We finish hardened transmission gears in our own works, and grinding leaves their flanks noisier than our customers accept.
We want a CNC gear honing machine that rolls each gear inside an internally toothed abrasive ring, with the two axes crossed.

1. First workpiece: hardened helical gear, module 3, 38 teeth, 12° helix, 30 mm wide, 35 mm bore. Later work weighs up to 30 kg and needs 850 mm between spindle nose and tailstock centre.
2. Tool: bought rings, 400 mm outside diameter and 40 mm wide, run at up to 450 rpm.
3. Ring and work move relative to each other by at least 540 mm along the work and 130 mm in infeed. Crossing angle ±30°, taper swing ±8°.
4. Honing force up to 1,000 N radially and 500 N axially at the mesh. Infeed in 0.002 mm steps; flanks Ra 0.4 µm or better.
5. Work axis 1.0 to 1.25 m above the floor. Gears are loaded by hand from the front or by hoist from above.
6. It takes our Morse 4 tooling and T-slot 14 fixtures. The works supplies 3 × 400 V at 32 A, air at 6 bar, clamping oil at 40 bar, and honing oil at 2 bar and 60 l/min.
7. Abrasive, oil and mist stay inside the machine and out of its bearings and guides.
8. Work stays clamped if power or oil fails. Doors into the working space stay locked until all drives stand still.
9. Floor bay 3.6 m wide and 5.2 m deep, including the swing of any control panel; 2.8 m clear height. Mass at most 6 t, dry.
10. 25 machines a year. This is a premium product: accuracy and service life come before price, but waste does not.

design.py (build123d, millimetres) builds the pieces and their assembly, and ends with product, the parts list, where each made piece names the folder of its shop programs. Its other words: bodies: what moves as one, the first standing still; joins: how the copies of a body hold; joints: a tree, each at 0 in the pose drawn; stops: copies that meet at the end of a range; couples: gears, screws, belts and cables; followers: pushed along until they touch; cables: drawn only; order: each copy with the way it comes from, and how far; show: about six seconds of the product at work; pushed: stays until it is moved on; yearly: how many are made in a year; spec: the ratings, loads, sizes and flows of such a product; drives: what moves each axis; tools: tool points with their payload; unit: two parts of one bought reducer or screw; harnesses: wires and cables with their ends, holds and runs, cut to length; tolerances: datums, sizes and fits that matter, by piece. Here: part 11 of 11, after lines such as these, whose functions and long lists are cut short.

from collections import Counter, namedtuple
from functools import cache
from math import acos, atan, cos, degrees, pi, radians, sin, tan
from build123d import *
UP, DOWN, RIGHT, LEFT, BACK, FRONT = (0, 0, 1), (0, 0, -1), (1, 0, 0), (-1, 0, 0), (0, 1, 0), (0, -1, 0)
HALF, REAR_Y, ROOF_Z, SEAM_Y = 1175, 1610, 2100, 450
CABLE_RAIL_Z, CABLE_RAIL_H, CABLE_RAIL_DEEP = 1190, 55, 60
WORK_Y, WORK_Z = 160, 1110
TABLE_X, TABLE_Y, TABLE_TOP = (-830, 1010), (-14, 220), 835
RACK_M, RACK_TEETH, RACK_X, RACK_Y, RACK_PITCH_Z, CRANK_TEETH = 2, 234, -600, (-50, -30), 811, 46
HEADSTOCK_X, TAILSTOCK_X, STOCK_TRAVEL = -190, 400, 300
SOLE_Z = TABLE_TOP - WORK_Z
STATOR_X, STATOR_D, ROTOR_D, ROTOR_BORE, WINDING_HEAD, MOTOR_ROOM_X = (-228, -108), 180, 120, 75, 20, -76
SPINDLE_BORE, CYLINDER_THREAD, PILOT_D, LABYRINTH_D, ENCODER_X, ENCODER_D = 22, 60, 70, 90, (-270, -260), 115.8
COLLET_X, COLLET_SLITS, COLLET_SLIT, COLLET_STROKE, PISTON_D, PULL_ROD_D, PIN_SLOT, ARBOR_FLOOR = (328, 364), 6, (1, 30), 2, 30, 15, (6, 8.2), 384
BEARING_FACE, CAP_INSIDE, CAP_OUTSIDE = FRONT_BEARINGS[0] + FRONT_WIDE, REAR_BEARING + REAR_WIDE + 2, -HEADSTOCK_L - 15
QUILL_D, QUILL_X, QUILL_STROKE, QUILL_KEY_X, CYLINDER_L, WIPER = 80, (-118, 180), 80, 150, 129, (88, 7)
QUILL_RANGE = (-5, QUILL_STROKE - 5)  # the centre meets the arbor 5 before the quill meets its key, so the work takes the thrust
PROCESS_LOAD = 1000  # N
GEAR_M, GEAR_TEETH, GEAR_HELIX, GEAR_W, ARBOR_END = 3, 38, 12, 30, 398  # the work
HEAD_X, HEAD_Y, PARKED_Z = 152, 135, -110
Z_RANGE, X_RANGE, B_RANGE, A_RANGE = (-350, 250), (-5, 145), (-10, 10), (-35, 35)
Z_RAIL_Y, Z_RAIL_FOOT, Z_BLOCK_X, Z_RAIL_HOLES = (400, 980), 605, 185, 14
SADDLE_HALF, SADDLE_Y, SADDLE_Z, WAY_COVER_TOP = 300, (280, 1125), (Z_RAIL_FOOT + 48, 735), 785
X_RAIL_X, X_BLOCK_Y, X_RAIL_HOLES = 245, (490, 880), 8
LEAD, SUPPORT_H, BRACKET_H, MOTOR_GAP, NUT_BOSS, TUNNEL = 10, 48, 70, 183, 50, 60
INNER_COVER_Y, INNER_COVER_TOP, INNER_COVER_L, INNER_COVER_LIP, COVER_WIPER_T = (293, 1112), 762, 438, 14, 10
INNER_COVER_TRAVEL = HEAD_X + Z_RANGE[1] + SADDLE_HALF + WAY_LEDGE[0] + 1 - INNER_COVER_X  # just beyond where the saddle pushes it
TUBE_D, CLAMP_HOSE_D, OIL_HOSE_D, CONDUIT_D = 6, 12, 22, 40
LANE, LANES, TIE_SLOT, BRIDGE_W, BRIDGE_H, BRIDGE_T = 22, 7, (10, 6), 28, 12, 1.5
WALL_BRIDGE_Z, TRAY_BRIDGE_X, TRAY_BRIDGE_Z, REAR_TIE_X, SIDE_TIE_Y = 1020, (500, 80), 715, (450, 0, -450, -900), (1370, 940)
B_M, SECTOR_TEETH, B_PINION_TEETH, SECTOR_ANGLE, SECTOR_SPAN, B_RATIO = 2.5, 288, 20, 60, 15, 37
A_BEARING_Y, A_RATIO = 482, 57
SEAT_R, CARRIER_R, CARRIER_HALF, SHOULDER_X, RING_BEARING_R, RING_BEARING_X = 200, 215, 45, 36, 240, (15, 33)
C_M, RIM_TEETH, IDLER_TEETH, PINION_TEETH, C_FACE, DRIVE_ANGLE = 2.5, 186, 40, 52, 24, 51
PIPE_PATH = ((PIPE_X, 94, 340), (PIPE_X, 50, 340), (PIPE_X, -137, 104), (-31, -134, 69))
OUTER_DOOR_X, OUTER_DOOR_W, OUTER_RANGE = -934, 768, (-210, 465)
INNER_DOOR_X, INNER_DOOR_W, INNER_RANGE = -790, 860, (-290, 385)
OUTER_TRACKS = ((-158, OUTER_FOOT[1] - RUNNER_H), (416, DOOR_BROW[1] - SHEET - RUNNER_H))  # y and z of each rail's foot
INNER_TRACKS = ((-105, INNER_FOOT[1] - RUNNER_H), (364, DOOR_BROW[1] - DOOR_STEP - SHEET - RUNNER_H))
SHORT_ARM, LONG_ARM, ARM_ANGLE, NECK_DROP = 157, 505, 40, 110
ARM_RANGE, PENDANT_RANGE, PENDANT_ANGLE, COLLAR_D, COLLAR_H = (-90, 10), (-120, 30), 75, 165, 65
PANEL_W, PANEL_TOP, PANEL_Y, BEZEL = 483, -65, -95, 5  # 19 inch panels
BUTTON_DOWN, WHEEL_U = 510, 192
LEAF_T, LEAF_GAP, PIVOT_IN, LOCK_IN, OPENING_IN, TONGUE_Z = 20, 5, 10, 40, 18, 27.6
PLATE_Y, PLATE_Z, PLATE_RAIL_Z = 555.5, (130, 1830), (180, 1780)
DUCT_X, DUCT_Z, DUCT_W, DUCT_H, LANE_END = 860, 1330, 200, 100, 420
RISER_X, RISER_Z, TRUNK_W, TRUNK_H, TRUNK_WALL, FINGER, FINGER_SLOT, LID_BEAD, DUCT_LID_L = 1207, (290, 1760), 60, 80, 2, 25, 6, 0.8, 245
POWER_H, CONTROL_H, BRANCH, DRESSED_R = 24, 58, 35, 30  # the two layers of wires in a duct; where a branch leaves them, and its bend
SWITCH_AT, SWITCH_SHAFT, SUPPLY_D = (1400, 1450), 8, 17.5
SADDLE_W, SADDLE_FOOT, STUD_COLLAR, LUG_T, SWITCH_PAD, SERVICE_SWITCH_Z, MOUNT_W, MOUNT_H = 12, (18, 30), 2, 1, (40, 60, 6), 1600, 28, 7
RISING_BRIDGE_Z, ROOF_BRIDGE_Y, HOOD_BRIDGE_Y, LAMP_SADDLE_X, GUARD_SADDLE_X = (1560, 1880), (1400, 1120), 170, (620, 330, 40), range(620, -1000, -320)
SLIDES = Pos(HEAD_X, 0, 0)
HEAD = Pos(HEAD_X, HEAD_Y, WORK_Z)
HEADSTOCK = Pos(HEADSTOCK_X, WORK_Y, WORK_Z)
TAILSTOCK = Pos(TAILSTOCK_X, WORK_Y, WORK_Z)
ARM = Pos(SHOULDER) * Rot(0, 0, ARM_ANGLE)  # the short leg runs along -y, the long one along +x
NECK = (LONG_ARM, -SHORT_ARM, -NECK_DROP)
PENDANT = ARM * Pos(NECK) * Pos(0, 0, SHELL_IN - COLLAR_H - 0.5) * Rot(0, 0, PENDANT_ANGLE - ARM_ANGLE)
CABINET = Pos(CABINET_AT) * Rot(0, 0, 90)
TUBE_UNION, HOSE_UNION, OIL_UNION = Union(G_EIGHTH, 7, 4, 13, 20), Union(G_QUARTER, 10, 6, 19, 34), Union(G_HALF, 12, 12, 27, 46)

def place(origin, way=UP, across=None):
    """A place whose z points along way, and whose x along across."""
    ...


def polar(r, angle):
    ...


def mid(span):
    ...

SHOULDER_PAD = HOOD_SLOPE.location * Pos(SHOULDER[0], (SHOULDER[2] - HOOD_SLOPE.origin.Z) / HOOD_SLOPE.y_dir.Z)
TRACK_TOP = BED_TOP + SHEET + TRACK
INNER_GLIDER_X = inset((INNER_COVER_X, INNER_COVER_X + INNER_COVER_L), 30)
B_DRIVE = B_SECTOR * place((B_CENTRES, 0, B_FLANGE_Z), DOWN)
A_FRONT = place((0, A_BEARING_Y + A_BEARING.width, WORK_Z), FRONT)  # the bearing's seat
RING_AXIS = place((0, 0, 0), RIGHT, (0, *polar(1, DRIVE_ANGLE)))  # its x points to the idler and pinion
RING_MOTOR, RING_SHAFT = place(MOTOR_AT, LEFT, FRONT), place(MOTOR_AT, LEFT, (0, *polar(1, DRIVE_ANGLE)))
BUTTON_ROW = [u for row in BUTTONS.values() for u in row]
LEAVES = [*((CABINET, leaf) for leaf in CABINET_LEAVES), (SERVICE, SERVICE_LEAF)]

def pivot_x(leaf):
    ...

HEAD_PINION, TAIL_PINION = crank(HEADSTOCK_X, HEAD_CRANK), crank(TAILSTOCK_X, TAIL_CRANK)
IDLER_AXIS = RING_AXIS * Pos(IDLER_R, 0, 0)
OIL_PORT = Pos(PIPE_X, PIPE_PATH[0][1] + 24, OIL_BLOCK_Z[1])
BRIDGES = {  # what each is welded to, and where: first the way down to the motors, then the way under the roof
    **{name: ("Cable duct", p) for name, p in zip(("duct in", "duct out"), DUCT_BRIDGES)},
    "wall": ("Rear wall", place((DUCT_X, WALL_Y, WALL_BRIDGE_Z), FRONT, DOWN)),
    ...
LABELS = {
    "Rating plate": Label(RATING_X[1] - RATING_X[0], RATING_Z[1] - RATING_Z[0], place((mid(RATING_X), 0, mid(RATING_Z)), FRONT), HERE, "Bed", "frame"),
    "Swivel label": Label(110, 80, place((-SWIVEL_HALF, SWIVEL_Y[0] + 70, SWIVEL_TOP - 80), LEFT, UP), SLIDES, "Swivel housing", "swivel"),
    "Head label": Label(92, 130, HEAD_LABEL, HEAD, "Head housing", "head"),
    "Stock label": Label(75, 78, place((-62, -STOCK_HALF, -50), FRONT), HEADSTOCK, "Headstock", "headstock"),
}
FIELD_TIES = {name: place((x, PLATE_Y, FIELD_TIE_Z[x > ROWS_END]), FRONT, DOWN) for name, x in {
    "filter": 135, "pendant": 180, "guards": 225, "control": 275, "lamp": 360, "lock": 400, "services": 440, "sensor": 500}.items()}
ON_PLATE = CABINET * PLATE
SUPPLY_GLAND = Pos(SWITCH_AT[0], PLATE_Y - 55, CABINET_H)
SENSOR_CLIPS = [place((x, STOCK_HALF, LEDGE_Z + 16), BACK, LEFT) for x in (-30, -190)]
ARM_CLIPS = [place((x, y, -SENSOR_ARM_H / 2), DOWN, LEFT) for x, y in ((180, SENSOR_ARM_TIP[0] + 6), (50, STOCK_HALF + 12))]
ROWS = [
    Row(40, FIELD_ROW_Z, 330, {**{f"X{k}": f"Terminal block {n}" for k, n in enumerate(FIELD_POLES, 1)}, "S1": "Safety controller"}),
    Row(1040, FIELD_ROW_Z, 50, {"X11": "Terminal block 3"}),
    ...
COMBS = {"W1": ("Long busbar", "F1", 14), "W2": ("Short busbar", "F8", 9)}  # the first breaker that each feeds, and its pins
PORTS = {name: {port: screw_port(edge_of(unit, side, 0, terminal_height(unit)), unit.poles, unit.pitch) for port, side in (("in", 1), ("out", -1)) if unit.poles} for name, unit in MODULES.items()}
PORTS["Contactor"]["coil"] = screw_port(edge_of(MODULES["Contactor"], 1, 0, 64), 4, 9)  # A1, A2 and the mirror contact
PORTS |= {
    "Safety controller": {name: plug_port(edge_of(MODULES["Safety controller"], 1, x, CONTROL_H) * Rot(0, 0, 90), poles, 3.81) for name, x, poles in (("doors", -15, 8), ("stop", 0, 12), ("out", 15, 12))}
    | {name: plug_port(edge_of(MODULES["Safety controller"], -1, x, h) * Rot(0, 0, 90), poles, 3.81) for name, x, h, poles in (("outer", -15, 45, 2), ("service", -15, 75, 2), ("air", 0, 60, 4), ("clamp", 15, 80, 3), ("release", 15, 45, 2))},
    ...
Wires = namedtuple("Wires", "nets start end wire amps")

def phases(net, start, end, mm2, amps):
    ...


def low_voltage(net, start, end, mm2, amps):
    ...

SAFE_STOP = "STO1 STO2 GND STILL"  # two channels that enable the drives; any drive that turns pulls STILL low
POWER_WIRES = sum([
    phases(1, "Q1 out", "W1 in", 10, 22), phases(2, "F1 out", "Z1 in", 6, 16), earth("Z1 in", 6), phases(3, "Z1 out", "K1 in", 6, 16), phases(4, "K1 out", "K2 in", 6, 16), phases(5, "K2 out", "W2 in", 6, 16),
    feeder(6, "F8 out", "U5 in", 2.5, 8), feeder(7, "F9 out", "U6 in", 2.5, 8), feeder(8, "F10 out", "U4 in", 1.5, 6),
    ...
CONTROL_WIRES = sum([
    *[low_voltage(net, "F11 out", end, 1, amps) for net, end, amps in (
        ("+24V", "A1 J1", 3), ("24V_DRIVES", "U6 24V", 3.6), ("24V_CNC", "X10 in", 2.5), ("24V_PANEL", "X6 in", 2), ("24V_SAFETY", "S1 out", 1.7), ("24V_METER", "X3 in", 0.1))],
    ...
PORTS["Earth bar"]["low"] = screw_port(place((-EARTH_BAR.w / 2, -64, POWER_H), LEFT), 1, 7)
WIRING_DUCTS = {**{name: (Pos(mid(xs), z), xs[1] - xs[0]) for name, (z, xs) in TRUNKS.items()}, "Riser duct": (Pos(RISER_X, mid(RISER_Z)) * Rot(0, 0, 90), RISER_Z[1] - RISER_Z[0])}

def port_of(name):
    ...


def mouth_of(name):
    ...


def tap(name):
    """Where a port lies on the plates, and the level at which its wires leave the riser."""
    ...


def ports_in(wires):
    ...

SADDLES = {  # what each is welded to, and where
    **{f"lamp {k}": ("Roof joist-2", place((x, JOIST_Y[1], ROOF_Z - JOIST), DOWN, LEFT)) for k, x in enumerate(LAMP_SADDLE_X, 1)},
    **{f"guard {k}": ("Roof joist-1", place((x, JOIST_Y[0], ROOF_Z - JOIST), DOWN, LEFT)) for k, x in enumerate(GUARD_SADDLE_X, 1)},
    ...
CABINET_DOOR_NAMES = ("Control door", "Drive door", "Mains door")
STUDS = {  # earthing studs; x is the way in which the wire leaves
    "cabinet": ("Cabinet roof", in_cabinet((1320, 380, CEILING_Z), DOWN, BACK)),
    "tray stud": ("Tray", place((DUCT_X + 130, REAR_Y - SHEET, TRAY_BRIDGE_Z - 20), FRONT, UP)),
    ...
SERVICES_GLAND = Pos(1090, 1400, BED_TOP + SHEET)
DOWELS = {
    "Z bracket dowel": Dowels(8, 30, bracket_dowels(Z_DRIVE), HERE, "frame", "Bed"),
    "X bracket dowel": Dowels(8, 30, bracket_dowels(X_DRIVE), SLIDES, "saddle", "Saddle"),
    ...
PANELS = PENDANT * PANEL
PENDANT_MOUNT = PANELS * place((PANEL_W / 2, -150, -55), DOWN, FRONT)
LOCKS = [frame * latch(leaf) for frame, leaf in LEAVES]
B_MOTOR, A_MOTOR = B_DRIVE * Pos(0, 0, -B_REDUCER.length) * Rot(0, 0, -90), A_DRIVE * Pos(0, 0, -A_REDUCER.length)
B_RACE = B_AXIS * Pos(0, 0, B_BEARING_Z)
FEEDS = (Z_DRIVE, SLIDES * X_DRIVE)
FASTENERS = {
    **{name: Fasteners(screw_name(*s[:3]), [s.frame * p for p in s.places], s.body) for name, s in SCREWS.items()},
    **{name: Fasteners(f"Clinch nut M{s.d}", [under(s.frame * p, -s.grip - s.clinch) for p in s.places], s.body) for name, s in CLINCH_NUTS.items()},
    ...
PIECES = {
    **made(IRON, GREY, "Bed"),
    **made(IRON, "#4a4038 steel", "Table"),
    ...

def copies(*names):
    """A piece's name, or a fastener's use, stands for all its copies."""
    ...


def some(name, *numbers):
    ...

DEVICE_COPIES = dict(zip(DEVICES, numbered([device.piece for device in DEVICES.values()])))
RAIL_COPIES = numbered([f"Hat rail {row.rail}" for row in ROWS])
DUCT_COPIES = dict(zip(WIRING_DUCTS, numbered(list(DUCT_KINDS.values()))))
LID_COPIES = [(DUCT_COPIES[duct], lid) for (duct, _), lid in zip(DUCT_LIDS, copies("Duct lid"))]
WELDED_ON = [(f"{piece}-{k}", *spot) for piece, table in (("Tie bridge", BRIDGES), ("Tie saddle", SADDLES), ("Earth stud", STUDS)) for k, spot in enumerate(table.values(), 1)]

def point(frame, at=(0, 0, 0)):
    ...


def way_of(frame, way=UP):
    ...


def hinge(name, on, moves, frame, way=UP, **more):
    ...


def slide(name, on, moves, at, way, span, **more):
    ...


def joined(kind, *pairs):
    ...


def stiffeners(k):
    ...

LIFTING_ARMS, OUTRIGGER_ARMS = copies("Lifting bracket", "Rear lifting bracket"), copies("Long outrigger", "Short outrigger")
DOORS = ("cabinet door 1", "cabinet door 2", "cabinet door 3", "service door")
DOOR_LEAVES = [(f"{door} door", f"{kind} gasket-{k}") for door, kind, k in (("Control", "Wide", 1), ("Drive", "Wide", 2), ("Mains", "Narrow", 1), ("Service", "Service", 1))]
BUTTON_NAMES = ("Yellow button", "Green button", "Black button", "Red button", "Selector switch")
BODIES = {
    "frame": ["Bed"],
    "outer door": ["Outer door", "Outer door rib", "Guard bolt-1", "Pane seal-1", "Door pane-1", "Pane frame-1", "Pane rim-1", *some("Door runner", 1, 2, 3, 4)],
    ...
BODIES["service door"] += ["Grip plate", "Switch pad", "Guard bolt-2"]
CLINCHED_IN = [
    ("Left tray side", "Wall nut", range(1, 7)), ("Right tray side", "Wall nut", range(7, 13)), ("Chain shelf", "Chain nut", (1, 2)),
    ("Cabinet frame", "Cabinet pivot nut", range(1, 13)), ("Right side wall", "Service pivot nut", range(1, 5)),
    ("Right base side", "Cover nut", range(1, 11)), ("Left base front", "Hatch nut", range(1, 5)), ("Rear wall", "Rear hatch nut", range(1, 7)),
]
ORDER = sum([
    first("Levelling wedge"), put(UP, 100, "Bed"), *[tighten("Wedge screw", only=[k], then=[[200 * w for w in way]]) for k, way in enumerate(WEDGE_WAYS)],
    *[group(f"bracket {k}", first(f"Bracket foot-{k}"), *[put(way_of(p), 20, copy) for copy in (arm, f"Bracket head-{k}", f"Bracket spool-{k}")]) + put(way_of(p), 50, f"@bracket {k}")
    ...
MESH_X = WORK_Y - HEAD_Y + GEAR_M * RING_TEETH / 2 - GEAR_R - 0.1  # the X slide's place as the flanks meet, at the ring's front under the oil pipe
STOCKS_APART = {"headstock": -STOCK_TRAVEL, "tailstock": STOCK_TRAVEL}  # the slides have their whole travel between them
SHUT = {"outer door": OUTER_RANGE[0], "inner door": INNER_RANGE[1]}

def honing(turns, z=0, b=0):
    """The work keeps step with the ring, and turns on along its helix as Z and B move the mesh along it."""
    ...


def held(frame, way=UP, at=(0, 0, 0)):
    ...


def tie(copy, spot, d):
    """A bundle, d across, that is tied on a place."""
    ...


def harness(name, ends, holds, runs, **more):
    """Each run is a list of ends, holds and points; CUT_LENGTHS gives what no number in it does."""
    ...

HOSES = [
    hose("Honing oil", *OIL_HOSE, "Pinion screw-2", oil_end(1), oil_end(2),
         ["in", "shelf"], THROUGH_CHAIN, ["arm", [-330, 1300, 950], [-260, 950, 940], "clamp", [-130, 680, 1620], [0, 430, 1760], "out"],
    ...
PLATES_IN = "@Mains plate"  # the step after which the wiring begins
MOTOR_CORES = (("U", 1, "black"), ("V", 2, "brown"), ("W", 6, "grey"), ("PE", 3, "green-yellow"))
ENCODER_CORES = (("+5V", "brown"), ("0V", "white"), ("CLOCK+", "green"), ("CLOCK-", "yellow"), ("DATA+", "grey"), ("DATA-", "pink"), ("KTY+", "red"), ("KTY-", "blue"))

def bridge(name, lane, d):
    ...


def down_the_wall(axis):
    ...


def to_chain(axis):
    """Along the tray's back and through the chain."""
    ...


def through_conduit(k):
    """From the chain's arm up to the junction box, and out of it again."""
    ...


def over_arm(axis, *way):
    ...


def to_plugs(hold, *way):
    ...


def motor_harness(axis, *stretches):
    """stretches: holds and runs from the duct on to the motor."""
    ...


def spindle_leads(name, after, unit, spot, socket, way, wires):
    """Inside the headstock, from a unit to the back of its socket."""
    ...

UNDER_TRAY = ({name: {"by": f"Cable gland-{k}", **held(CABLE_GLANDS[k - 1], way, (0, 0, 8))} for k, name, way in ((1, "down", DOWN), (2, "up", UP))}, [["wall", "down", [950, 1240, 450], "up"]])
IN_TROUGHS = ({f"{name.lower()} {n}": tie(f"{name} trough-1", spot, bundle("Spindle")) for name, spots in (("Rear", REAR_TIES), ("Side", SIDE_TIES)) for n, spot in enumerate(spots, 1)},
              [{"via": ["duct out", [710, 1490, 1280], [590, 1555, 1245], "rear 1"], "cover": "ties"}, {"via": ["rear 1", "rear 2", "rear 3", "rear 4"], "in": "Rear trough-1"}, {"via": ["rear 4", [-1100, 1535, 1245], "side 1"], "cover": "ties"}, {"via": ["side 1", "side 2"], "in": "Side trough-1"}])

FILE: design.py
MOTOR_CABLES = [
    motor_harness("Spindle", IN_TROUGHS, to_plugs("side 2", [-1090, 790, 1250], [-560, 560, 1120])),
    motor_harness("Ring", down_the_wall("Ring"), to_chain("Ring"), through_conduit(1), to_plugs("box out", [560, 720, 1480], [520, 560, 1860], [390, 390, 1760])),
    motor_harness("A", down_the_wall("A"), to_chain("A"), through_conduit(2), to_plugs("box out", [150, 1020, 1385])),
    motor_harness("B", down_the_wall("B"), to_chain("B"), over_arm("B", [-290, 1300, 1000]), to_plugs("top", [40, 1300, 1120], [300, 1430, 1180], [480, 1240, 1210])),
    motor_harness("X", down_the_wall("X"), to_chain("X"), over_arm("X", [-250, 1310, 985]), to_plugs("top")),
    motor_harness("Z", down_the_wall("Z"), UNDER_TRAY, to_plugs("up")),
    spindle_leads("Stator leads", "Power socket-1", "Spindle stator-1", place((STATOR_X[0] - WINDING_HEAD, *polar(78, -62)), LEFT), "Power socket-1", (-260, 62, -52),
                  [(net, f"2.5 mm2 {colour} PTFE 600 V", 11.9 * (net != "PE")) for net, _, colour in MOTOR_CORES]),
    spindle_leads("Encoder leads", "@rear cap", "Scanning head-1", place((CAP_INSIDE + 10, ENCODER_D / 2 + 6, 19)), "Encoder socket-1", (-261, 76, 41), [(net, f"AWG26 {colour}", 0.1) for net, colour in ENCODER_CORES[:6]]),
]


def port_end(name):
    port, mouth, (tag, key) = port_of(name), mouth_of(name), name.split(" ", 1)
    if port.by == "board":
        return {"board": DEVICE_COPIES[tag], "ref": key, "keyed": "label"}
    more = {"pitch": port.pitch} if port.by == "ferrule" else {} if port.by == "lead" else {"keyed": "label", "fitted_in_place": not port.by.startswith("USB")}
    return {"on": DEVICE_COPIES[tag], "by": port.by, "at": point(mouth), "out": way_of(mouth), "row": way_of(mouth, RIGHT), **more}


def pinned(wires):
    """Each wire with its two poles."""
    taken, table = Counter(), []
    for w in wires:
        for net in w.nets.split():
            taken.update((w.start, w.end))
            table.append([net, f"{w.start}.{taken[w.start]}", f"{w.end}.{taken[w.end]}", w.wire, w.amps])
    return table


def dressed(frame, start, end, points, radius=DRESSED_R, **more):
    """Wires that are bent by hand round the corners between the first and the last point."""
    legs = [Vector(b) - Vector(a) for a, b in zip(points, points[1:])]
    corners = [radians(a.get_angle(b)) for a, b in zip(legs, legs[1:])]
    length = sum(leg.length for leg in legs) - sum(radius * (2 * tan(a / 2) - a) for a in corners)
    return {"via": [start, round(length + 1), *[point(frame, p) for p in points[1:-1]], end], "dressed": True, **more}


def ducted(start, end, points):
    """A dressed run on the mounting plates, with the wiring duct that takes most of it."""
    way = Polyline(*points)
    steps = [Pos(way @ (k / 20)) for k in range(21)]
    share = lambda spot, length: sum(abs(p.X) < length / 2 and abs(p.Y) < TRUNK_W / 2 for p in [(spot.inverse() * step).position for step in steps]) / len(steps)
    return dressed(ON_PLATE, start, end, points, **{"in": DUCT_COPIES[duct] for duct, lie in WIRING_DUCTS.items() if share(*lie) > 0.55} or {"cover": "ties"})


def in_ducts(name, wires, h):
    """A tree at one height: along the riser, through the level ducts, and out to each port."""
    taps = {port: tap(port) for port in ports_in(wires)}
    levels = sorted({t.level for t in taps.values()})
    forks = {f"riser {level:g}": (RISER_X, level - BRANCH - 10, h) for level in levels[1:-1]}
    holds, riser = {fork: held(ON_PLATE, BACK, spot) for fork, spot in forks.items()}, list(forks)
    runs = [ducted(a, b, [forks[a], forks[b]]) for a, b in zip(riser, riser[1:])]
    for level, start in zip(levels, riser[:1] + riser + riser[-1:]):
        row = sorted((port for port, t in taps.items() if t.level == level), key=lambda port: abs(taps[port].x - RISER_X))
        way = [forks[start], (RISER_X, level, h)]
        for port in row:
            t, behind_it = taps[port], 0 if port_of(port).by == "ferrule" else 10
            fork, spot = f"to {port}", (t.x - t.side * BRANCH, level, h)
            if port != row[-1] and (len(way) > 1 or abs(spot[0] - way[0][0]) > BRANCH):
                holds[fork] = held(ON_PLATE, (t.side, 0, 0), spot)
                runs.append(ducted(start, fork, [*way, spot]))
                start, way = fork, [spot]
            corner = [(t.x, level, t.h)] * (t.z != level)
            runs.append(ducted(start, port, [*way, *corner, point(ON_PLATE.inverse() * mouth_of(port), (0, 0, behind_it))]))
    return harness(name, {port: port_end(port) for port in taps}, holds, runs, after=PLATES_IN, wires=pinned(wires))


CORE_COLOURS = ("brown", "blue", "black", "grey", "white", "pink", "red", "violet")


def cable(kind, d, start, end, nets, amps, pins=None):
    """pins: the poles at its end, where they aren't taken in turn."""
    nets = nets.split()
    cores = [[net, str(k), str(pin), "green-yellow" if net == "PE" else colour, 0 if net == "PE" else amps] for k, (net, pin, colour) in enumerate(zip(nets, pins or range(1, 9), CORE_COLOURS), 1)]
    return {"kind": kind, "d": d, "from": start, "to": end, "cores": cores}


def onward(kind, d, terminals, end, pins=None):
    """A cable that carries on what the ducts bring to a terminal block."""
    wires = [wire for wire in pinned(POWER_WIRES + CONTROL_WIRES) if any(pole.startswith(f"{terminals} in.") for pole in wire[1:3])]
    line = cable(kind, d, f"{terminals} out", end, " ".join(wire[0] for wire in wires), 0, pins)
    return {**line, "cores": [[*core[:-1], wire[-1]] for core, wire in zip(line["cores"], wires)]}


def ready_made(kind, d, start, end):
    return {"kind": kind, "d": d, "from": start, "to": end}


def plug_end(name):
    """The ports of a unit, the plugs of the board, or an earthing stud."""
    if name not in STUDS:
        return {"board": "Interface board-1", "ref": name[3:], "keyed": "label", "fitted_in_place": True} if name.startswith("A1 ") else port_end(name)
    spot = STUDS[name][1]
    return {"on": f"Earth stud-{list(STUDS).index(name) + 1}", "by": "ring M6", "at": point(spot, (0, 0, STUD_COLLAR)), "out": way_of(spot, RIGHT), "row": way_of(spot)}


def loom(name, after, cables, holds, *runs, wires=()):
    """Cables and wires between ports; one cable without runs goes straight from plug to plug."""
    ends = dict.fromkeys([line[end] for line in cables for end in ("from", "to")] + ports_in(wires))
    return harness(name, {end: plug_end(end) for end in ends}, holds, runs or [list(ends)], after=after, cables=cables, wires=pinned(wires))


def cabinet_first(lines):
    """Its ends in the cabinet go in with the cabinet's wiring, and the rest is laid later."""
    later = lambda stops: {name: stop if name.startswith(("A1 ", "S1 ", "X")) else {**stop, "after": lines["after"]} for name, stop in stops.items()}
    return {**lines, "after": PLATES_IN, "ends": later(lines["ends"]), "holds": later(lines["holds"])}


def tied(*via):
    return {"via": list(via), "cover": "ties"}


def saddles(d, *names):
    return {name: tie(f"Tie saddle-{list(SADDLES).index(name) + 1}", SADDLES[name][1] * Pos(0, 0, BRIDGE_H), d) for name in names}


def plate_tie(name, d):
    return {f"{name} tie": tie("Control plate-1", CABINET * FIELD_TIES[name], d)}


OVERHEAD = list(BRIDGES)[5:]


def overhead(lane, d, last):
    """The ties from the cabinet up the rear wall and along the roof, as far as the bridge named."""
    return {name: bridge(name, lane, d) for name in OVERHEAD[:OVERHEAD.index(last) + 1]}


def inside(x, y, z):
    return point(CABINET, (x, y, z))


def behind_panels(u, v, z):
    return point(PANELS, (u, -v, z))


def button_loom():
    """Two wires to each button, from a bundle that runs behind their row."""
    row, z, step = sorted(BUTTON_ROW, reverse=True), -88, 20
    names = dict(zip(BUTTON_ROW, copies(*BUTTON_NAMES)))
    backs = {u: PANELS * Pos(u, -BUTTON_DOWN, 3 - BEZEL) * PORTS["Button"]["in"].place for u in row}
    ends = {names[u]: {"on": names[u], "by": "ferrule", "at": point(p), "out": way_of(p), "row": way_of(p, RIGHT), "pitch": PORTS["Button"]["in"].pitch} for u, p in backs.items()}
    x, y, mouth = port_of("A3 buttons").place.position
    start, way, holds, runs = "A3 buttons", [(x, y, mouth - 10), (x, y, z - 15), (x + 90, y, z - 15), (x + 90, -BUTTON_DOWN, z)], {}, []
    for u in row:
        if u != row[-1]:
            fork, spot = f"fork {u}", (u + step, -BUTTON_DOWN, z)
            holds[fork] = held(PANELS, LEFT, spot)
            runs.append(dressed(PANELS, start, fork, [*way, spot], step, cover="ties"))
            start, way = fork, [spot]
        runs.append(dressed(PANELS, start, names[u], [*way, (u, -BUTTON_DOWN, z), point(PANELS.inverse() * backs[u], (0, 0, 5))], step))
    wires = [Wires(f"24V_KEYS KEY{k}", "A3 buttons", name, "0.34 mm2 blue", 0.02) for k, name in enumerate(ends, 1)]
    return harness("Buttons", {"A3 buttons": port_end("A3 buttons"), **ends}, holds, runs, after="Disk drive-1", wires=pinned(wires))


def supply_cable():
    """The works' cable comes through the roof, straight to the main switch and the earth bar."""
    gland, line = CABINET * SUPPLY_GLAND, cable("4x10 cable", SUPPLY_D, "works", "strip", "L1 L2 L3 PE", 22)
    ends = {"works": {"by": "open", "at": point(gland, (0, 0, 60)), "out": DOWN}, "strip": {"by": "strip", **held(gland, DOWN, (0, 0, -90))}, "Q1 in": port_end("Q1 in"), "PE in": port_end("PE in")}
    wires = [Wires(net, "strip", "PE in" if net == "PE" else "Q1 in", f"10 mm2 {colour}", amps) for net, _, _, colour, amps in line["cores"]]
    return harness("Supply", ends, {"gland": {"by": "Supply gland-1", **held(gland, DOWN, (0, 0, 8))}}, [["works", "gland", "strip"], {"via": ["strip", "Q1 in"], "cover": "sleeve"}, ["strip", "PE in"]], after=PLATES_IN, cables=[line], wires=pinned(wires))


def with_sensors(spindle):
    """The leads of the gap sensor, the tooth sensor and the clamp switch go round the headstock and on with the spindle's cables, as does the clamp valve's."""
    clips = {f"clip {k}": {"by": f"Tube clip-{k + 3}", **held(HEADSTOCK * p, RIGHT, (0, 0, 5))} for k, p in enumerate(SENSOR_CLIPS + ARM_CLIPS, 1)}
    lead = ["B4 out", point(HEADSTOCK, (68, 10, SOLE_Z + 105)), point(HEADSTOCK, (55, 75, SOLE_Z + 95)), "clip 1", "clip 2", [-620, 420, 1000], [-1060, 760, 1200], "side 2"]
    lines = [cable("3x0.34 screened chain cable", TUBE_D - 1, start, end, nets, 0.05) for start, end, nets in (
        ("A1 J9", "B4 out", "24V_SENSORS GND GAP"), ("CNC probe", "B5 out", "24V_PROBE GND TOOTH"), ("S1 clamp", "B6 out", "24V_CLAMP GND CLAMPED"))]
    lines.append(cable("2x0.5 cable", 5, "S1 release", "Y3 in", "RELEASE GND", 0.35, (4, 3)))
    wall = {name: {**hold, "after": "@hood"} for name, hold in saddles(5, "clamp valve").items()}
    sensors = loom("Sensors", PLATES_IN, lines, plate_tie("sensor", 10.4) | clips | wall, ["A1 J9", "sensor tie", "duct in"], {"via": lead, "cover": "yellow sleeve"}, ["S1 clamp", "sensor tie"], ["CNC probe", "duct in"],
                   ["B5 out", point(HEADSTOCK, (230, 79, -10)), "clip 3", "clip 4", [-400, 340, 1010], [-640, 470, 1010], [-1050, 780, 1215], "side 2"], ["B6 out", [-720, 420, 1150], [-1070, 740, 1220], "side 2"],
                   ["S1 release", "sensor tie"], ["side 2", [-1140, 700, 1205], [-1120, SEAM_Y, 1280], "clamp valve", "Y3 in"])
    return {**spindle, **{key: spindle[key] | sensors[key] for key in ("ends", "holds")}, **{key: spindle[key] + sensors[key] for key in ("runs", "cables")}}


def bond(start, end):
    return [Wires("PE", start, end, "6 mm2 green-yellow flex", 0)]


DRIVES_IN_LINE = [("U6", "right", "U5", "left"), ("U5", "right", "U4", "right"), *[(f"U{k + 1}", "left", f"U{k}", "right") for k in (3, 2, 1)]]
PATCH, SENSOR_CABLE = ("Cat6 patch cable", 5), ("4x0.34 cable", 5.2)
CABINET_WIRING = [
    supply_cable(), in_ducts("Power", POWER_WIRES, POWER_H), in_ducts("Control", CONTROL_WIRES, CONTROL_H),
    *[loom(f"{b} 24 V", PLATES_IN, [], {}, wires=low_voltage("24V_DRIVES", f"{a} 24V {one}", f"{b} 24V {other}", 1, 3)) for a, one, b, other in DRIVES_IN_LINE],
    *[loom(f"{b} safe stop", PLATES_IN, [cable("4x0.34 screened cable", 5.2, f"{a} safe {one}", f"{b} safe {other}", SAFE_STOP, 0.1)], {}) for a, one, b, other in DRIVES_IN_LINE],
    loom("DC link", PLATES_IN, [], {}, wires=[Wires("DC+ DC-", "U6 link", "U5 link", "4 mm2 black flex 1000 V", 10)]),
    *[loom(f"{a} bus", PLATES_IN, [ready_made(*PATCH, f"{a} bus {one}", f"{b} bus {other}")], {}) for a, one, b, other in [*DRIVES_IN_LINE, ("U1", "left", "CNC", "right")]],
    *[loom(f"U{k} mains", PLATES_IN, [], {}, wires=[*phases(8, f"U{k + 1} out", f"U{k} in", 1.5, 1.5 * k), Wires("PE", f"U{k + 1} out", f"U{k} in", "1.5 mm2 green-yellow", 0)]) for k in (3, 2, 1)],
    loom("Control unit", PLATES_IN, [onward("7x0.75 cable", 7.5, "X10", "CNC in")], plate_tie("control", 7.5), ["X10 out", "control tie", "CNC in"]),
    loom("Signals", PLATES_IN, [cable("8x0.25 cable", 6.3, "A1 J2", "CNC signals", "LAMP_ON LOCK_ON PUMP_ON QUILL_ON OIL_ON LEVEL_IN GAP_IN GND", 0.1)], {}, ["A1 J2", inside(590, PLATE_Y - 50, 1500), "CNC signals"]),
    loom("Oil unit socket", PLATES_IN, [onward("4x2.5 cable", 9.6, "X1", "XS1 in")], saddles(9.6, "outlet"), ["X1 out", inside(60, 470, 1490), "outlet", inside(95, 190, 1600), "XS1 in"]),
    loom("Brake resistor", PLATES_IN, [cable("3x2.5 screened cable", 9.2, "U5 brake", "R1 in", "RB+ RB- PE", 4)], saddles(9.2, "resistor 1", "resistor 2"), ["U5 brake", "resistor 2", "resistor 1", inside(230, 155, 1850), "R1 in"]),
    loom("Cabinet earth", PLATES_IN, [], {}, wires=[Wires("PE", "PE frame", "cabinet", "10 mm2 green-yellow", 0)]),
    *[loom(f"{door} earth", f"@{DOORS[k]}", [], {}, wires=bond(f"over {door}", door)) for k, door in enumerate(CABINET_DOOR_NAMES)],
    loom("Control door", f"@{DOORS[0]}", [onward("3x1.5 flex cable", 7.1, "X2", "XS2 in"), onward("2x0.75 flex cable", 5.4, "X3", "P1 in")], saddles(12.5, "side", "hinge", "control door"),
         ["X2 out", "side"], ["X3 out", "side"], ["side", "hinge", inside(60, 90, 1150), "control door"], ["control door", inside(240, 110, 1000), "XS2 in"], ["control door", inside(250, 100, 1370), "P1 in"]),
    loom("Cooler", f"@{DOORS[1]}", [onward("3x1.5 flex cable", 7.1, "X11", "E1 in")], saddles(7.1, "cooler", "drive door"),
         ["X11 out", inside(1065, 460, 1510), inside(1040, 390, 1760), "cooler", inside(990, 110, 1830), "drive door", inside(900, 90, 1560), "E1 in"]),
]
LAMP_WAY, GUARD_WAY = [f"lamp {k + 1}" for k in range(len(LAMP_SADDLE_X))], [f"guard {k + 1}" for k in range(len(GUARD_SADDLE_X))]
UNDER_BEAM = INNER_TRACKS[1][1] - 52
MACHINE_WIRING = [
    loom("Mist filter", "@roof", [onward("4x1.5 cable", 8, "X4", "E2 in", [pin for _, pin, _ in MOTOR_CORES])], plate_tie("filter", 8) | overhead(6, 8, "roof 2") | saddles(8, "filter"),
         ["X4 out", "filter tie", *OVERHEAD[:6], "filter", [500, 750, 1950], "E2 in"]),
    cabinet_first(loom("Work lamp", "@roof", [cable("2x0.75 cable", 5.4, "A1 J3", "E3 in", "LAMP GND", 0.75, (1, 3))], plate_tie("lamp", 5.4) | overhead(5, 5.4, "roof 2") | saddles(5.4, *LAMP_WAY),
         ["A1 J3", "lamp tie", *OVERHEAD[:6], *LAMP_WAY, "E3 in"])),
    cabinet_first(loom("Guards", "@roof", [onward(*SENSOR_CABLE, "X7", "B1 contacts"), onward(*SENSOR_CABLE, "X8", "B2 contacts"), onward(*SENSOR_CABLE, "X9", "B3 contacts"), cable("2x0.5 cable", 5, "A1 J4", "B1 magnet", "LOCK GND", 0.3, (1, 3)),
                                           cable("2x0.5 cable", 5, "S1 outer", "B2 magnet", "FREE_OUTER GND", 0.2), cable("2x0.5 cable", 5, "S1 service", "B3 magnet", "FREE_SERVICE GND", 0.2)],
         plate_tie("guards", 14) | plate_tie("lock", 5) | overhead(3, 15, "hood") | saddles(8.7, "service", "guard wall", *GUARD_WAY),
         *[[start, "guards tie"] for start in ("X7 out", "X8 out", "X9 out", "S1 outer", "S1 service")], tied("guards tie", *OVERHEAD[:-1]), ["A1 J4", "lock tie", "upper in"], ["joist 1", [DUCT_X, 360, UNDER_BEAM], "hood"],
         ["hood", [740, 50, 2060], "B1 magnet"], ["hood", [720, 20, 2060], "B1 contacts"], ["roof 2", "service", "B3 contacts"], ["service", "B3 magnet"],
         ["joist 2", *GUARD_WAY, [-1080, 520, 1940], "guard wall", "B2 contacts"], ["guard wall", "B2 magnet"])),
    loom("Services", PLATES_IN, [cable("2x0.5 cable", 5, f"A1 J{k}", end, f"{net} GND", amps, pins) for k, end, net, amps, pins in ((5, "M7 in", "PUMP", 1.25, (1, 3)), (6, "Y1 in", "QUILL", 0.1, (4, 3)), (7, "Y2 in", "OIL", 0.35, (4, 3)))]
         + [cable("3x0.34 cable", 5, "A1 J8", "M7 level", "24V_SENSORS GND LEVEL", 0.05, (1, 3, 4)), cable(*SENSOR_CABLE, "S1 air", "Y1 dump", "AIR11 AIR12 GND DUMP", 0.1)],
         plate_tie("services", 13.5) | {name: bridge(name, 6, d) for name, d in zip(BRIDGES, (16, 16, 16, 5, 5))} | saddles(5, "valve") | saddles(12, "pump") | {"gland": {"by": "Services gland-1", **held(SERVICES_GLAND, DOWN, (0, 0, 8))}},
         *[[f"A1 J{k}", "services tie"] for k in (5, 6, 7, 8)], tied("services tie", "duct in"), ["X5 out", "duct in"], {"via": ["duct in", "duct out"], "in": "Cable duct-1"}, tied("duct out", [DUCT_X + 3 * LANE, REAR_Y - 110, CABLE_RAIL_Z + 30], "wall"),
         ["wall", "tray stud"], ["wall", "wall stud"], ["wall", [DUCT_X - 40, REAR_Y - 35, TRAY_BRIDGE_Z - 20], "tray 1", "tray 2", "valve", "Y2 in"], tied("wall", "gland", [1085, 1320, 500], "pump"), ["pump", "M7 in"], ["pump", "M7 level"], ["pump", "Y1 in"],
         ["pump", "Y1 dump"], ["S1 air", "services tie"],
         wires=bond("X5 out", "tray stud") + bond("X5 out", "wall stud")),
    loom("Pendant", "@pendant", [onward("7x0.75 flex cable", 8, "X6", "A3 in"), ready_made("Cat6 flex cable", 6, "CNC panel", "A2 data")],
         plate_tie("pendant", 8) | overhead(1, 14, "joist 1") | saddles(14, "shoulder") | {"panels": tie("Tie mount-1", PENDANT_MOUNT * Pos(0, 0, MOUNT_H), 14)},
         ["X6 out", "pendant tie", "upper in"], ["CNC panel", *OVERHEAD[:-1], [960, 370, UNDER_BEAM - 5], "shoulder", point(SHOULDER_PAD, (0, 0, -70)), point(SHOULDER_PAD), point(ARM), point(ARM, (25, -SHORT_ARM + 25, 0)),
                                                point(ARM, (LONG_ARM - 200, -SHORT_ARM, 0)), point(ARM, (LONG_ARM - 30, -SHORT_ARM, -10)), point(ARM, NECK), point(PENDANT), "panels"],
         ["panels", behind_panels(300, 230, -130), "A2 data"], ["panels", behind_panels(260, 320, -115), "A3 in"]),
    loom("Screen", "Disk drive-1", [cable("6x0.75 screened cable", 7.5, "A3 out", "A2 in", "24V_PANEL GND KEYS_A KEYS_B KEYS_0V PE", 1.5)], {}),
    loom("Disk drive", "Disk drive-1", [ready_made("USB cable", 4, "A2 disk", "A5 in")], {}),
    loom("Hand wheel", "Disk drive-1", [cable("6x0.14 screened cable", 5, "A3 wheel", "A4 in", "WHEEL_5V WHEEL_0V WHEEL_A+ WHEEL_A- WHEEL_B+ WHEEL_B-", 0.1)], {}),
    button_loom(),
]

product = {
    "name": "CNC gear honing machine",
    "yearly": 25,
    "pieces": PIECES,
    "bodies": {body: copies(*names, *[name for name, s in FASTENERS.items() if s.body == body != "frame"]) for body, names in BODIES.items()},
    "joins": [
        *joined("weld", *[("Tray", name) for name in ("Left tray side", "Right tray side", "Left skirt", "Right skirt", "Door sill", "Sump", "Chain shelf", "Cover track", "Way rim")], ("Way rim-1", "Way rim-2"), ("Sump", "Drain stub"), ("Drain stub", "Drain pipe"), ("Left base side", "Left base front"), ("Right base side", "Right base front")),
        *joined("weld", ("Left side wall", "Side trough"), ("Rear wall", "Rear trough"), ("Roof", "Roof joist"), ("Hood", "Hood rib"), ("Hood", "Arm backing"), ("Arm backing", "Hood rib"), ("Arm backing", "Right front wall"), ("Hood", "Right front wall"), ("Roof beam", "Left front wall"), ("Roof beam", "Right front wall")),
        *joined("weld", ("Outer door", "Outer door rib"), ("Inner door", "Inner door rib"), ("Chain arm", "Chain gusset"), ("Pendant frame", "Pendant shell"), ("Pendant shell", "Pendant post")),
        *joined("weld", *[(host, copy) for copy, host, _ in WELDED_ON], ("Right side wall", "Lock bracket"), ("Service door", "Switch pad")),
        *joined("weld", ("Outer door", "Pane rim-1"), ("Inner door", "Pane rim-2"), *[(door, tube) for k, door in enumerate(CABINET_DOOR_NAMES) for tube in stiffeners(k)]),
        *joined("weld", *[(f"Outrigger foot-{k}", arm) for k, arm in enumerate(OUTRIGGER_ARMS, 1)]),
        *joined("snap", *LID_COPIES, *[(DEVICE_COPIES[tag], rail) for row, rail in zip(ROWS, RAIL_COPIES) for tag in row.modules]),
        *joined("clamp", *[(DEVICE_COPIES[f"{end}{k}"], rail) for k, rail in enumerate(RAIL_COPIES) for end in ("left", "right")], *[(DEVICE_COPIES[breaker], comb) for comb, breaker, _ in COMBS.values()]),
        *joined("weld", *[("Cabinet floor", name) for name in ("Plinth side", "Plinth end", "Cabinet shell", "Cabinet frame")], *[("Cabinet shell", name) for name in ("Cabinet roof", "Cabinet frame", "Plate rail", "Cable duct")], ("Cabinet frame", "Mullion")),
        *joined("weld", *[pair for k, arm in enumerate(LIFTING_ARMS, 1) for pair in ((f"Bracket foot-{k}", arm), (arm, f"Bracket head-{k}"), (f"Bracket head-{k}", f"Bracket spool-{k}"))]),
        *joined("solder", ("Oil block", "Oil pipe")),  # silver brazed by torch

        *joined("press", *[(plate.host, f"{name} rivet") for name, plate in LABELS.items()], *[(pins.host, name) for name, pins in DOWELS.items()]),
        *joined("press", *[(host, nut) for host, name, numbers in CLINCHED_IN for nut in some(name, *numbers)]),
        *joined("glue", *[(f"Rail stop-{k}", f"Stop pad-{k}") for k in range(1, 9)], *[(f"Door stop-{k}", f"Door pad-{k}") for k in range(1, 5)]),
        *joined("glue", ("Rear wall", "Duct collar"), ("Cable duct", "Duct seal")),  # bedded in sealant, which also closes the gussets between the cables
        *joined("glue", ("Base cover", "Sight window"), ("Table", "Table scale"), ("Swivel housing", "Corner label"), ("Service door", "Grip plate"), *[(f"Pane seal-{k}", other) for k, door in ((1, "Outer door"), (2, "Inner door")) for other in (door, f"Door pane-{k}")]),
        *joined("glue", ("Arm", "Elbow boot"), ("Arm", "Long boot"), ("Pendant shell", "Pendant trim"), *DOOR_LEAVES, ("Screen panel", "Screen"), ("Screen panel", "Tie mount")),
        *joined("glue", ("Arm", "Swivel spigot"), ("B reducer shaft", "B pinion screw"), ("A reducer shaft", "A hub screw"), ("Ring motor shaft", "Ring pinion screw"), ("Clamp piston", "Draw bar")),  # thread locker
        *joined("press", ("Table", "Table plug"), ("Table", "Stock stop"), ("Left front wall", "Wall plug-1"), ("Right front wall", "Wall plug-2"), ("Head housing", "Idler stud"), ("Head housing", "Idler sleeve"), ("Idler", "Idler bearing outer"), ("Pinion cover", "Pinion cap"), ("Clamp ring", "Drive pin")),
        *joined("press", ("Left head cover", "Ring seal-1"), ("Right head cover", "Ring seal-2"), ("Nose cap", "Nose seal"), ("Rear cap", "Rear seal"), ("Pull rod", "Cross pin"), ("Spindle", "Rear bearing inner")),
        *joined("press", ("Cover track-3", "Cover stop")),
        *joined("press", ("A reducer shaft", "A shaft"), ("B reducer shaft", "B pinion"), ("Ring motor shaft", "Ring pinion")),  # drawn on by their end screws, so that no key has play
        *joined("snap", ("Collet", "Thrust ring")),
        *joined("press", *[("Head housing", f"Ring bearing outer-{k}") for k in (1, 2)]),  # size on size, so that the covers can shift them
        *joined("clamp", ("Collet", "Work gear")),
        *joined("press", *[(a, f"{b}-{k}") for k in (1, 2) for a, b in (("Ring carrier", "Ring bearing inner"), ("Headstock", "Ledge plug"))]),
        *joined("press", ("Headstock", "Spindle stator"), ("Spindle", "Spindle rotor"), ("Spindle", "Encoder ring"), ("Tailstock", "Quill wiper"), ("Rear cap", "Torque rod"), ("Z screw", "Free support race"), ("Tailstock", "Quill key"), ("Tailstock", "Tailstock plug"), ("Tailstock", "Ledge plug-3"), ("Tailstock", "Ledge plug-4"), ("Quill", "Live centre")),
        *joined("press", ("Shoulder bracket", "Arm pin"), ("Arm", "Arm bush"), ("Collar", "Swivel bush"), ("Shoulder bracket", "Swing stop-1"), ("Arm", "Swing stop-2"), ("Rear cap", "Rear bearing outer")),
        *joined("press", ("Distributor", "Torque rod")),
        *joined("press", ("Machine panel", "Override dial"), ("Machine panel", "Stop plate"), ("Stop plate", "Stop button")),
        *joined("clamp", ("Drain coupling", "Drain pipe"), ("Coupling-1", "Z screw"), ("Coupling-2", "X screw"), ("Coupling-1", "Feed motor shaft-1"), ("Coupling-2", "Feed motor shaft-2"), ("A reducer hub", "A motor shaft"), ("B reducer hub", "B motor shaft")),
        *joined("rests", ("Black spare belt", "Lifting bracket-2"), ("Grey spare belt", "Lifting bracket-2"), ("Spare chuck", "Headstock"), ("Plinth side", "Skid")),
    ],
    "joints": [
        slide("z axis", "frame", "saddle", (HEAD_X, mid(Z_RAIL_Y), Z_RAIL_FOOT), RIGHT, Z_RANGE, after=STOCKS_APART),
        hinge("z screw", "frame", "z screw", FEEDS[0]),
        slide("way cover", "frame", "way cover", (mid(INNER_GLIDER_X), mid(INNER_COVER_Y), TRACK_TOP), RIGHT, (0, INNER_COVER_TRAVEL), lifts_off=True),
        slide("x axis", "saddle", "cross slide", (HEAD_X, mid(X_BLOCK_Y), SADDLE_Z[1]), BACK, X_RANGE, after=STOCKS_APART),
        hinge("x screw", "saddle", "x screw", FEEDS[1]),
        hinge("b axis", "cross slide", "swivel", SLIDES * B_RACE, range=list(B_RANGE)),
        hinge("b pinion", "cross slide", "b pinion", SLIDES * B_DRIVE, DOWN),
        hinge("b motor", "cross slide", "b motor", SLIDES * B_MOTOR, DOWN),
        hinge("a axis", "swivel", "head", SLIDES * A_FRONT, DOWN, range=list(A_RANGE)),
        hinge("a motor", "swivel", "a motor", SLIDES * A_MOTOR, DOWN),
        hinge("ring", "head", "ring", HEAD * RING_AXIS),
        hinge("idler", "head", "idler", HEAD * IDLER_AXIS),
        hinge("ring motor", "head", "ring motor", HEAD * RING_MOTOR, DOWN),
        slide("headstock", "frame", "headstock", (HEADSTOCK_X, WORK_Y, TABLE_TOP), RIGHT, (-STOCK_TRAVEL, 0), holds_by=["Slot bar-1", "Table-1"]),
        hinge("head crank", "headstock", "head crank", HEADSTOCK * HEAD_PINION, DOWN),
        hinge("spindle", "headstock", "spindle", HEADSTOCK, RIGHT),  # the control keeps it in step with the ring, and brakes it a little, so that the ring's gears stay on one flank
        slide("collet", "spindle", "collet", point(HEADSTOCK), RIGHT, (0, COLLET_STROKE)),
        slide("tailstock", "frame", "tailstock", (TAILSTOCK_X, WORK_Y, TABLE_TOP), RIGHT, (0, STOCK_TRAVEL), holds_by=["Slot bar-2", "Table-1"]),
        hinge("tail crank", "tailstock", "tail crank", TAILSTOCK * TAIL_PINION, DOWN),
        slide("quill", "tailstock", "quill", point(TAILSTOCK), RIGHT, QUILL_RANGE, after=STOCKS_APART),
        hinge("centre", "quill", "centre", TAILSTOCK * Pos(QUILL_X[0] - 30, 0, 0), RIGHT),
        slide("outer door", "frame", "outer door", (OUTER_DOOR_X, *OUTER_TRACKS[0]), RIGHT, OUTER_RANGE, after={"inner door": INNER_RANGE[1]}),
        slide("inner door", "frame", "inner door", (INNER_DOOR_X, *INNER_TRACKS[0]), RIGHT, INNER_RANGE, after={"outer door": OUTER_RANGE[0]}),
        hinge("arm", "frame", "arm", ARM, range=list(ARM_RANGE)),
        hinge("pendant", "arm", "pendant", PENDANT, range=list(PENDANT_RANGE)),
        hinge("hand wheel", "pendant", "hand wheel", PANELS * Pos(WHEEL_U, 5 - BUTTON_DOWN)),
        *[hinge(DOORS[k], "frame", DOORS[k], frame * Pos(pivot_x(leaf), PIVOT_IN, leaf.zs[0]), (0, 0, leaf.side), range=[0, 90], after={f"lock {k + 1}": 90}) for k, (frame, leaf) in enumerate(LEAVES)],
        *[hinge(f"lock {k + 1}", DOORS[k], f"lock {k + 1}", LOCKS[k]) for k in range(4)],  # a stop inside the lock ends its turn at 90 degrees
    ],
    "stops": [
        {"joint": joint, "at": end, "between": pair} for joint, end, pair in [
            ("z axis", Z_RANGE[0], ["Z carriage-1", "Stop pad-1"]), ("z axis", Z_RANGE[1], ["Z carriage-3", "Stop pad-3"]),
            ("x axis", X_RANGE[0], ["X carriage-1", "Stop pad-5"]), ("x axis", X_RANGE[1], ["X carriage-2", "Stop pad-7"]),
            ("way cover", 0, ["Glider-4", *some("Cover stop", 2)]), ("way cover", INNER_COVER_TRAVEL, ["Glider-3", *some("Cover stop", 1)]),
            ("headstock", -STOCK_TRAVEL, ["Headstock-1", *some("Stock stop", 1)]), ("headstock", 0, ["Headstock-1", *some("Stock stop", 2)]),
            ("tailstock", 0, ["Tailstock-1", *some("Stock stop", 3)]), ("tailstock", STOCK_TRAVEL, ["Tailstock-1", *some("Stock stop", 4)]),
            *[("quill", end, ["Quill-1", "Quill key-1"]) for end in QUILL_RANGE],
            ("outer door", OUTER_RANGE[0], ["Door runner-1", "Door pad-1"]), ("outer door", OUTER_RANGE[1], ["Door runner-2", "Door pad-2"]),
            ("inner door", INNER_RANGE[0], ["Door runner-5", "Door pad-3"]), ("inner door", INNER_RANGE[1], ["Door runner-6", "Door pad-4"]),
            *[("arm", end, ["Arm-1", "Swing stop-1"]) for end in ARM_RANGE], *[("pendant", end, ["Collar-1", "Swing stop-2"]) for end in PENDANT_RANGE],
            *[(DOORS[k], 90, [f"{DOOR_LEAVES[k][0]}-1", f"Stop pivot-{k + 1}"]) for k in range(4)],
        ]
    ],
    "couples": [
        {"follows": "z screw", "drive": "z axis", "ratio": 360 / LEAD, "between": ["Z screw-1", "Z nut-1"], "unit": True},
        {"follows": "x screw", "drive": "x axis", "ratio": 360 / LEAD, "between": ["X screw-1", "X nut-1"], "unit": True},
        {"follows": "b pinion", "drive": "b axis", "ratio": -SECTOR_TEETH / B_PINION_TEETH, "between": ["B pinion-1", "B sector-1"]},
        {"follows": "b motor", "drive": "b pinion", "ratio": B_RATIO, "between": ["B reducer hub-1", "B reducer shaft-1"], "unit": True},
        {"follows": "a motor", "drive": "a axis", "ratio": A_RATIO, "between": ["A reducer hub-1", "A reducer shaft-1"], "unit": True},
        {"follows": "idler", "drive": "ring", "ratio": -RIM_TEETH / IDLER_TEETH, "between": ["Idler-1", "Ring carrier-1"]},
        {"follows": "ring motor", "drive": "idler", "ratio": -IDLER_TEETH / PINION_TEETH, "between": ["Ring pinion-1", "Idler-1"]},
        *[{"follows": f"{end} crank", "drive": f"{end}stock", "ratio": degrees(2 / RACK_M / CRANK_TEETH), "between": [f"Crank pinion-{k}", "Rack-1"]} for k, end in ((1, "head"), (2, "tail"))],
    ],
    "followers": [{"joint": "way cover", "between": ["Inner way cover-1", "Saddle-1", "Cover wiper-1"], "pushed": True}],
    "drives": [  # each motor's torque through its gearing, less its losses; the drive limits B to what its sector bears
        {"joint": "z axis", "by": ["Feed motor-1", "Feed motor shaft-1"], "rated": 4000, "peak": 12000, "speed": 133, "brake": False},
        {"joint": "x axis", "by": ["Feed motor-2", "Feed motor shaft-2"], "rated": 4000, "peak": 12000, "speed": 125, "brake": False},
        {"joint": "b axis", "by": ["B motor-1", "B motor shaft-1"], "rated": 620, "peak": 1800, "speed": 20, "brake": True},
        {"joint": "a axis", "by": ["A motor-1", "A motor shaft-1"], "rated": 320, "peak": 950, "speed": 30, "brake": True},
        {"joint": "ring", "by": ["Ring motor-1", "Ring motor shaft-1"], "rated": 90, "peak": 270, "speed": 3000, "brake": False},  # full torque to 420 rpm, 75 N m at 500
        {"joint": "spindle", "by": ["Spindle stator-1", "Spindle rotor-1"], "rated": 30, "peak": 60, "speed": 18000, "brake": False},  # full torque to 1600 rpm, 5 kW above
        {"joint": "quill", "by": ["Quill cylinder-1", "Piston rod-1"], "rated": 1680, "peak": 1870, "speed": 100, "brake": False},
        {"joint": "collet", "by": ["Clamp cylinder-1", "Clamp piston-1"], "rated": 9000, "peak": 10000, "speed": 10, "brake": False},
    ],
    "tools": [{"on": "Arbor-1", "at": [HEAD_X, WORK_Y, WORK_Z], "payload_kg": 30}, {"on": "Ring carrier-1", "at": point(HEAD), "payload_kg": 15}],
    # Supply: 3 x 400 V and earth, 32 A, through the cabinet's roof to the main switch Q1 and the busbar W1.
    # F1, 25 A: line filter Z1, contactors K1 and K2, busbar W2; then F8, 16 A: spindle drive U5, with the brake resistor R1; F9, 16 A: ring drive U6; F10, 10 A: drives U1 to U4 for A, B, X and Z.
    # U5 and U6 share one DC link, so both brake in step into R1, which takes 15 kW at 780 V: ring and work give 2.7 kJ in 0.8 s from 500 rpm, 7 kW at most.
    # Each motor has a power cable, with the brakes of A and B, and an encoder cable: the spindle by the troughs, Z under the tray, the others by the energy chain.
    # F2, 16 A: socket XS1 for the oil unit. F3, 6 A: power supply G1. F4, 6 A: contactor K3 and mist filter E2. F5, 6 A: transformer T1.
    # 230 V, 7 A from T1. F6, 6 A: cooler E1. F7, 4 A and 30 mA: service socket XS2.
    # 24 V, 20 A from G1, by the six channels of F11: interface board A1, the drives' electronics and brakes, control unit, pendant, safety controller S1, hour meter P1.
    # The control unit switches lamp E3, door lock B1, lubrication pump M7, quill valve Y1 and oil valve Y2 by the relays of A1, and reads the lubricant's level and the gap sensor B4 through it.
    # The tooth sensor B5 goes to the control unit's probe input, which latches the spindle's encoder.
    # The stop button and the locks of the inner door B1, outer door B2 and service door B3 reach S1 by two channels each; it lets the drives brake, takes their torque by STO1 and STO2 after 1.5 s, drops K1 and K2, and reads their mirror contacts back.
    # All three locks latch by spring and open by current, only at standstill; S1 feeds the magnets of B2 and B3.
    # S1 also drops the dump valve of Y1, whose pilot checks then hold the quill, and stops the cycle if the pressure switch of Y1 or the clamp switch B6 opens.
    # The clamp valve Y3 clamps by its spring. The control unit asks for release by RELEASE_ON, and S1 feeds the coil only while the drives report standstill.
    # Air 6 bar, honing oil 2 bar and clamping oil 40 bar come from units that stand apart.
    "cables": [],
    "harnesses": [*HOSES, with_sensors(MOTOR_CABLES[0]), *MOTOR_CABLES[1:], *CABINET_WIRING, *MACHINE_WIRING],
    "tolerances": {
        "Ring carrier": {"features": [{"at": [0, 0, 0], "d": 2 * SEAT_R, "size": "H6"}]},
        "together": [["Turntable", "Swivel housing"], ["Turntable", "B sector"], ["Cross slide", "B stand"], ["Bed", "Motor bracket"], ["Saddle", "Motor bracket"]],  # reamed through once they are aligned; the programs ream each by itself
    },
    "order": ORDER,
    "show": [
        {"move": {"z axis": PARKED_Z, "quill": QUILL_RANGE[1], "collet": COLLET_STROKE, "inner door": INNER_RANGE[0], "outer door": OUTER_RANGE[0]}, "seconds": 0.9},
        {"move": {"z axis": 0, "quill": 0, "collet": 0, "b axis": B_RANGE[1] / 2}, "seconds": 0.9},
        {"move": {"b axis": 0, "a axis": -GEAR_HELIX}, "seconds": 0.6},
        {"move": {"x axis": MESH_X}, "seconds": 0.6},
        {"move": SHUT, "seconds": 0.6},
        honing(0.25, z=4), honing(0.5, z=-4), honing(0.75, b=0.05), honing(1),
        {"move": {"x axis": 0}, "seconds": 0.6},
        {"move": {"a axis": 0, "inner door": 0, "outer door": 0}, "seconds": 0.6},
    ],
    "spec": {
        "grams": 5_300_000,  # dry, with the cabinet
        "volts": 400, "watts": 11000,
        "work": [{"drive": axis, "by": "motor", "out": axis, "travel": span[1] - span[0], "newtons": PROCESS_LOAD, "rated": 4000} for axis, span in (("z axis", Z_RANGE), ("x axis", X_RANGE))]
        + [{"drive": "quill", "by": "fluid", "out": "quill", "travel": QUILL_STROKE, "newtons": PROCESS_LOAD, "rated": 1680}],
        "loads": [{"on": "Ring carrier-1", "newtons": PROCESS_LOAD, "way": FRONT, "at": point(HEAD, (0, -SEAT_R, 0))}, {"on": "Arbor-1", "newtons": PROCESS_LOAD, "way": BACK, "at": [HEAD_X, WORK_Y, WORK_Z]},
                  {"on": "Centre point-1", "newtons": PROCESS_LOAD, "way": RIGHT}, {"in": "Manifold-1", "bar": 40}, {"in": "Quill cylinder-1", "bar": 6}],
        "flows": [{"of": "honing oil", "bar": 2, "in": point(HEAD * OIL_PORT, (0, 0, OIL_UNION.high - 3)), "out": point(HEAD, Vector(PIPE_PATH[-1]) + (Vector(PIPE_PATH[-2]) - PIPE_PATH[-1]).normalized() * 4), "bore": 12}],
        "mates": [["Spindle-1", "MT4 socket"], ["Table-1", "T-slot 14"]],
    },
}
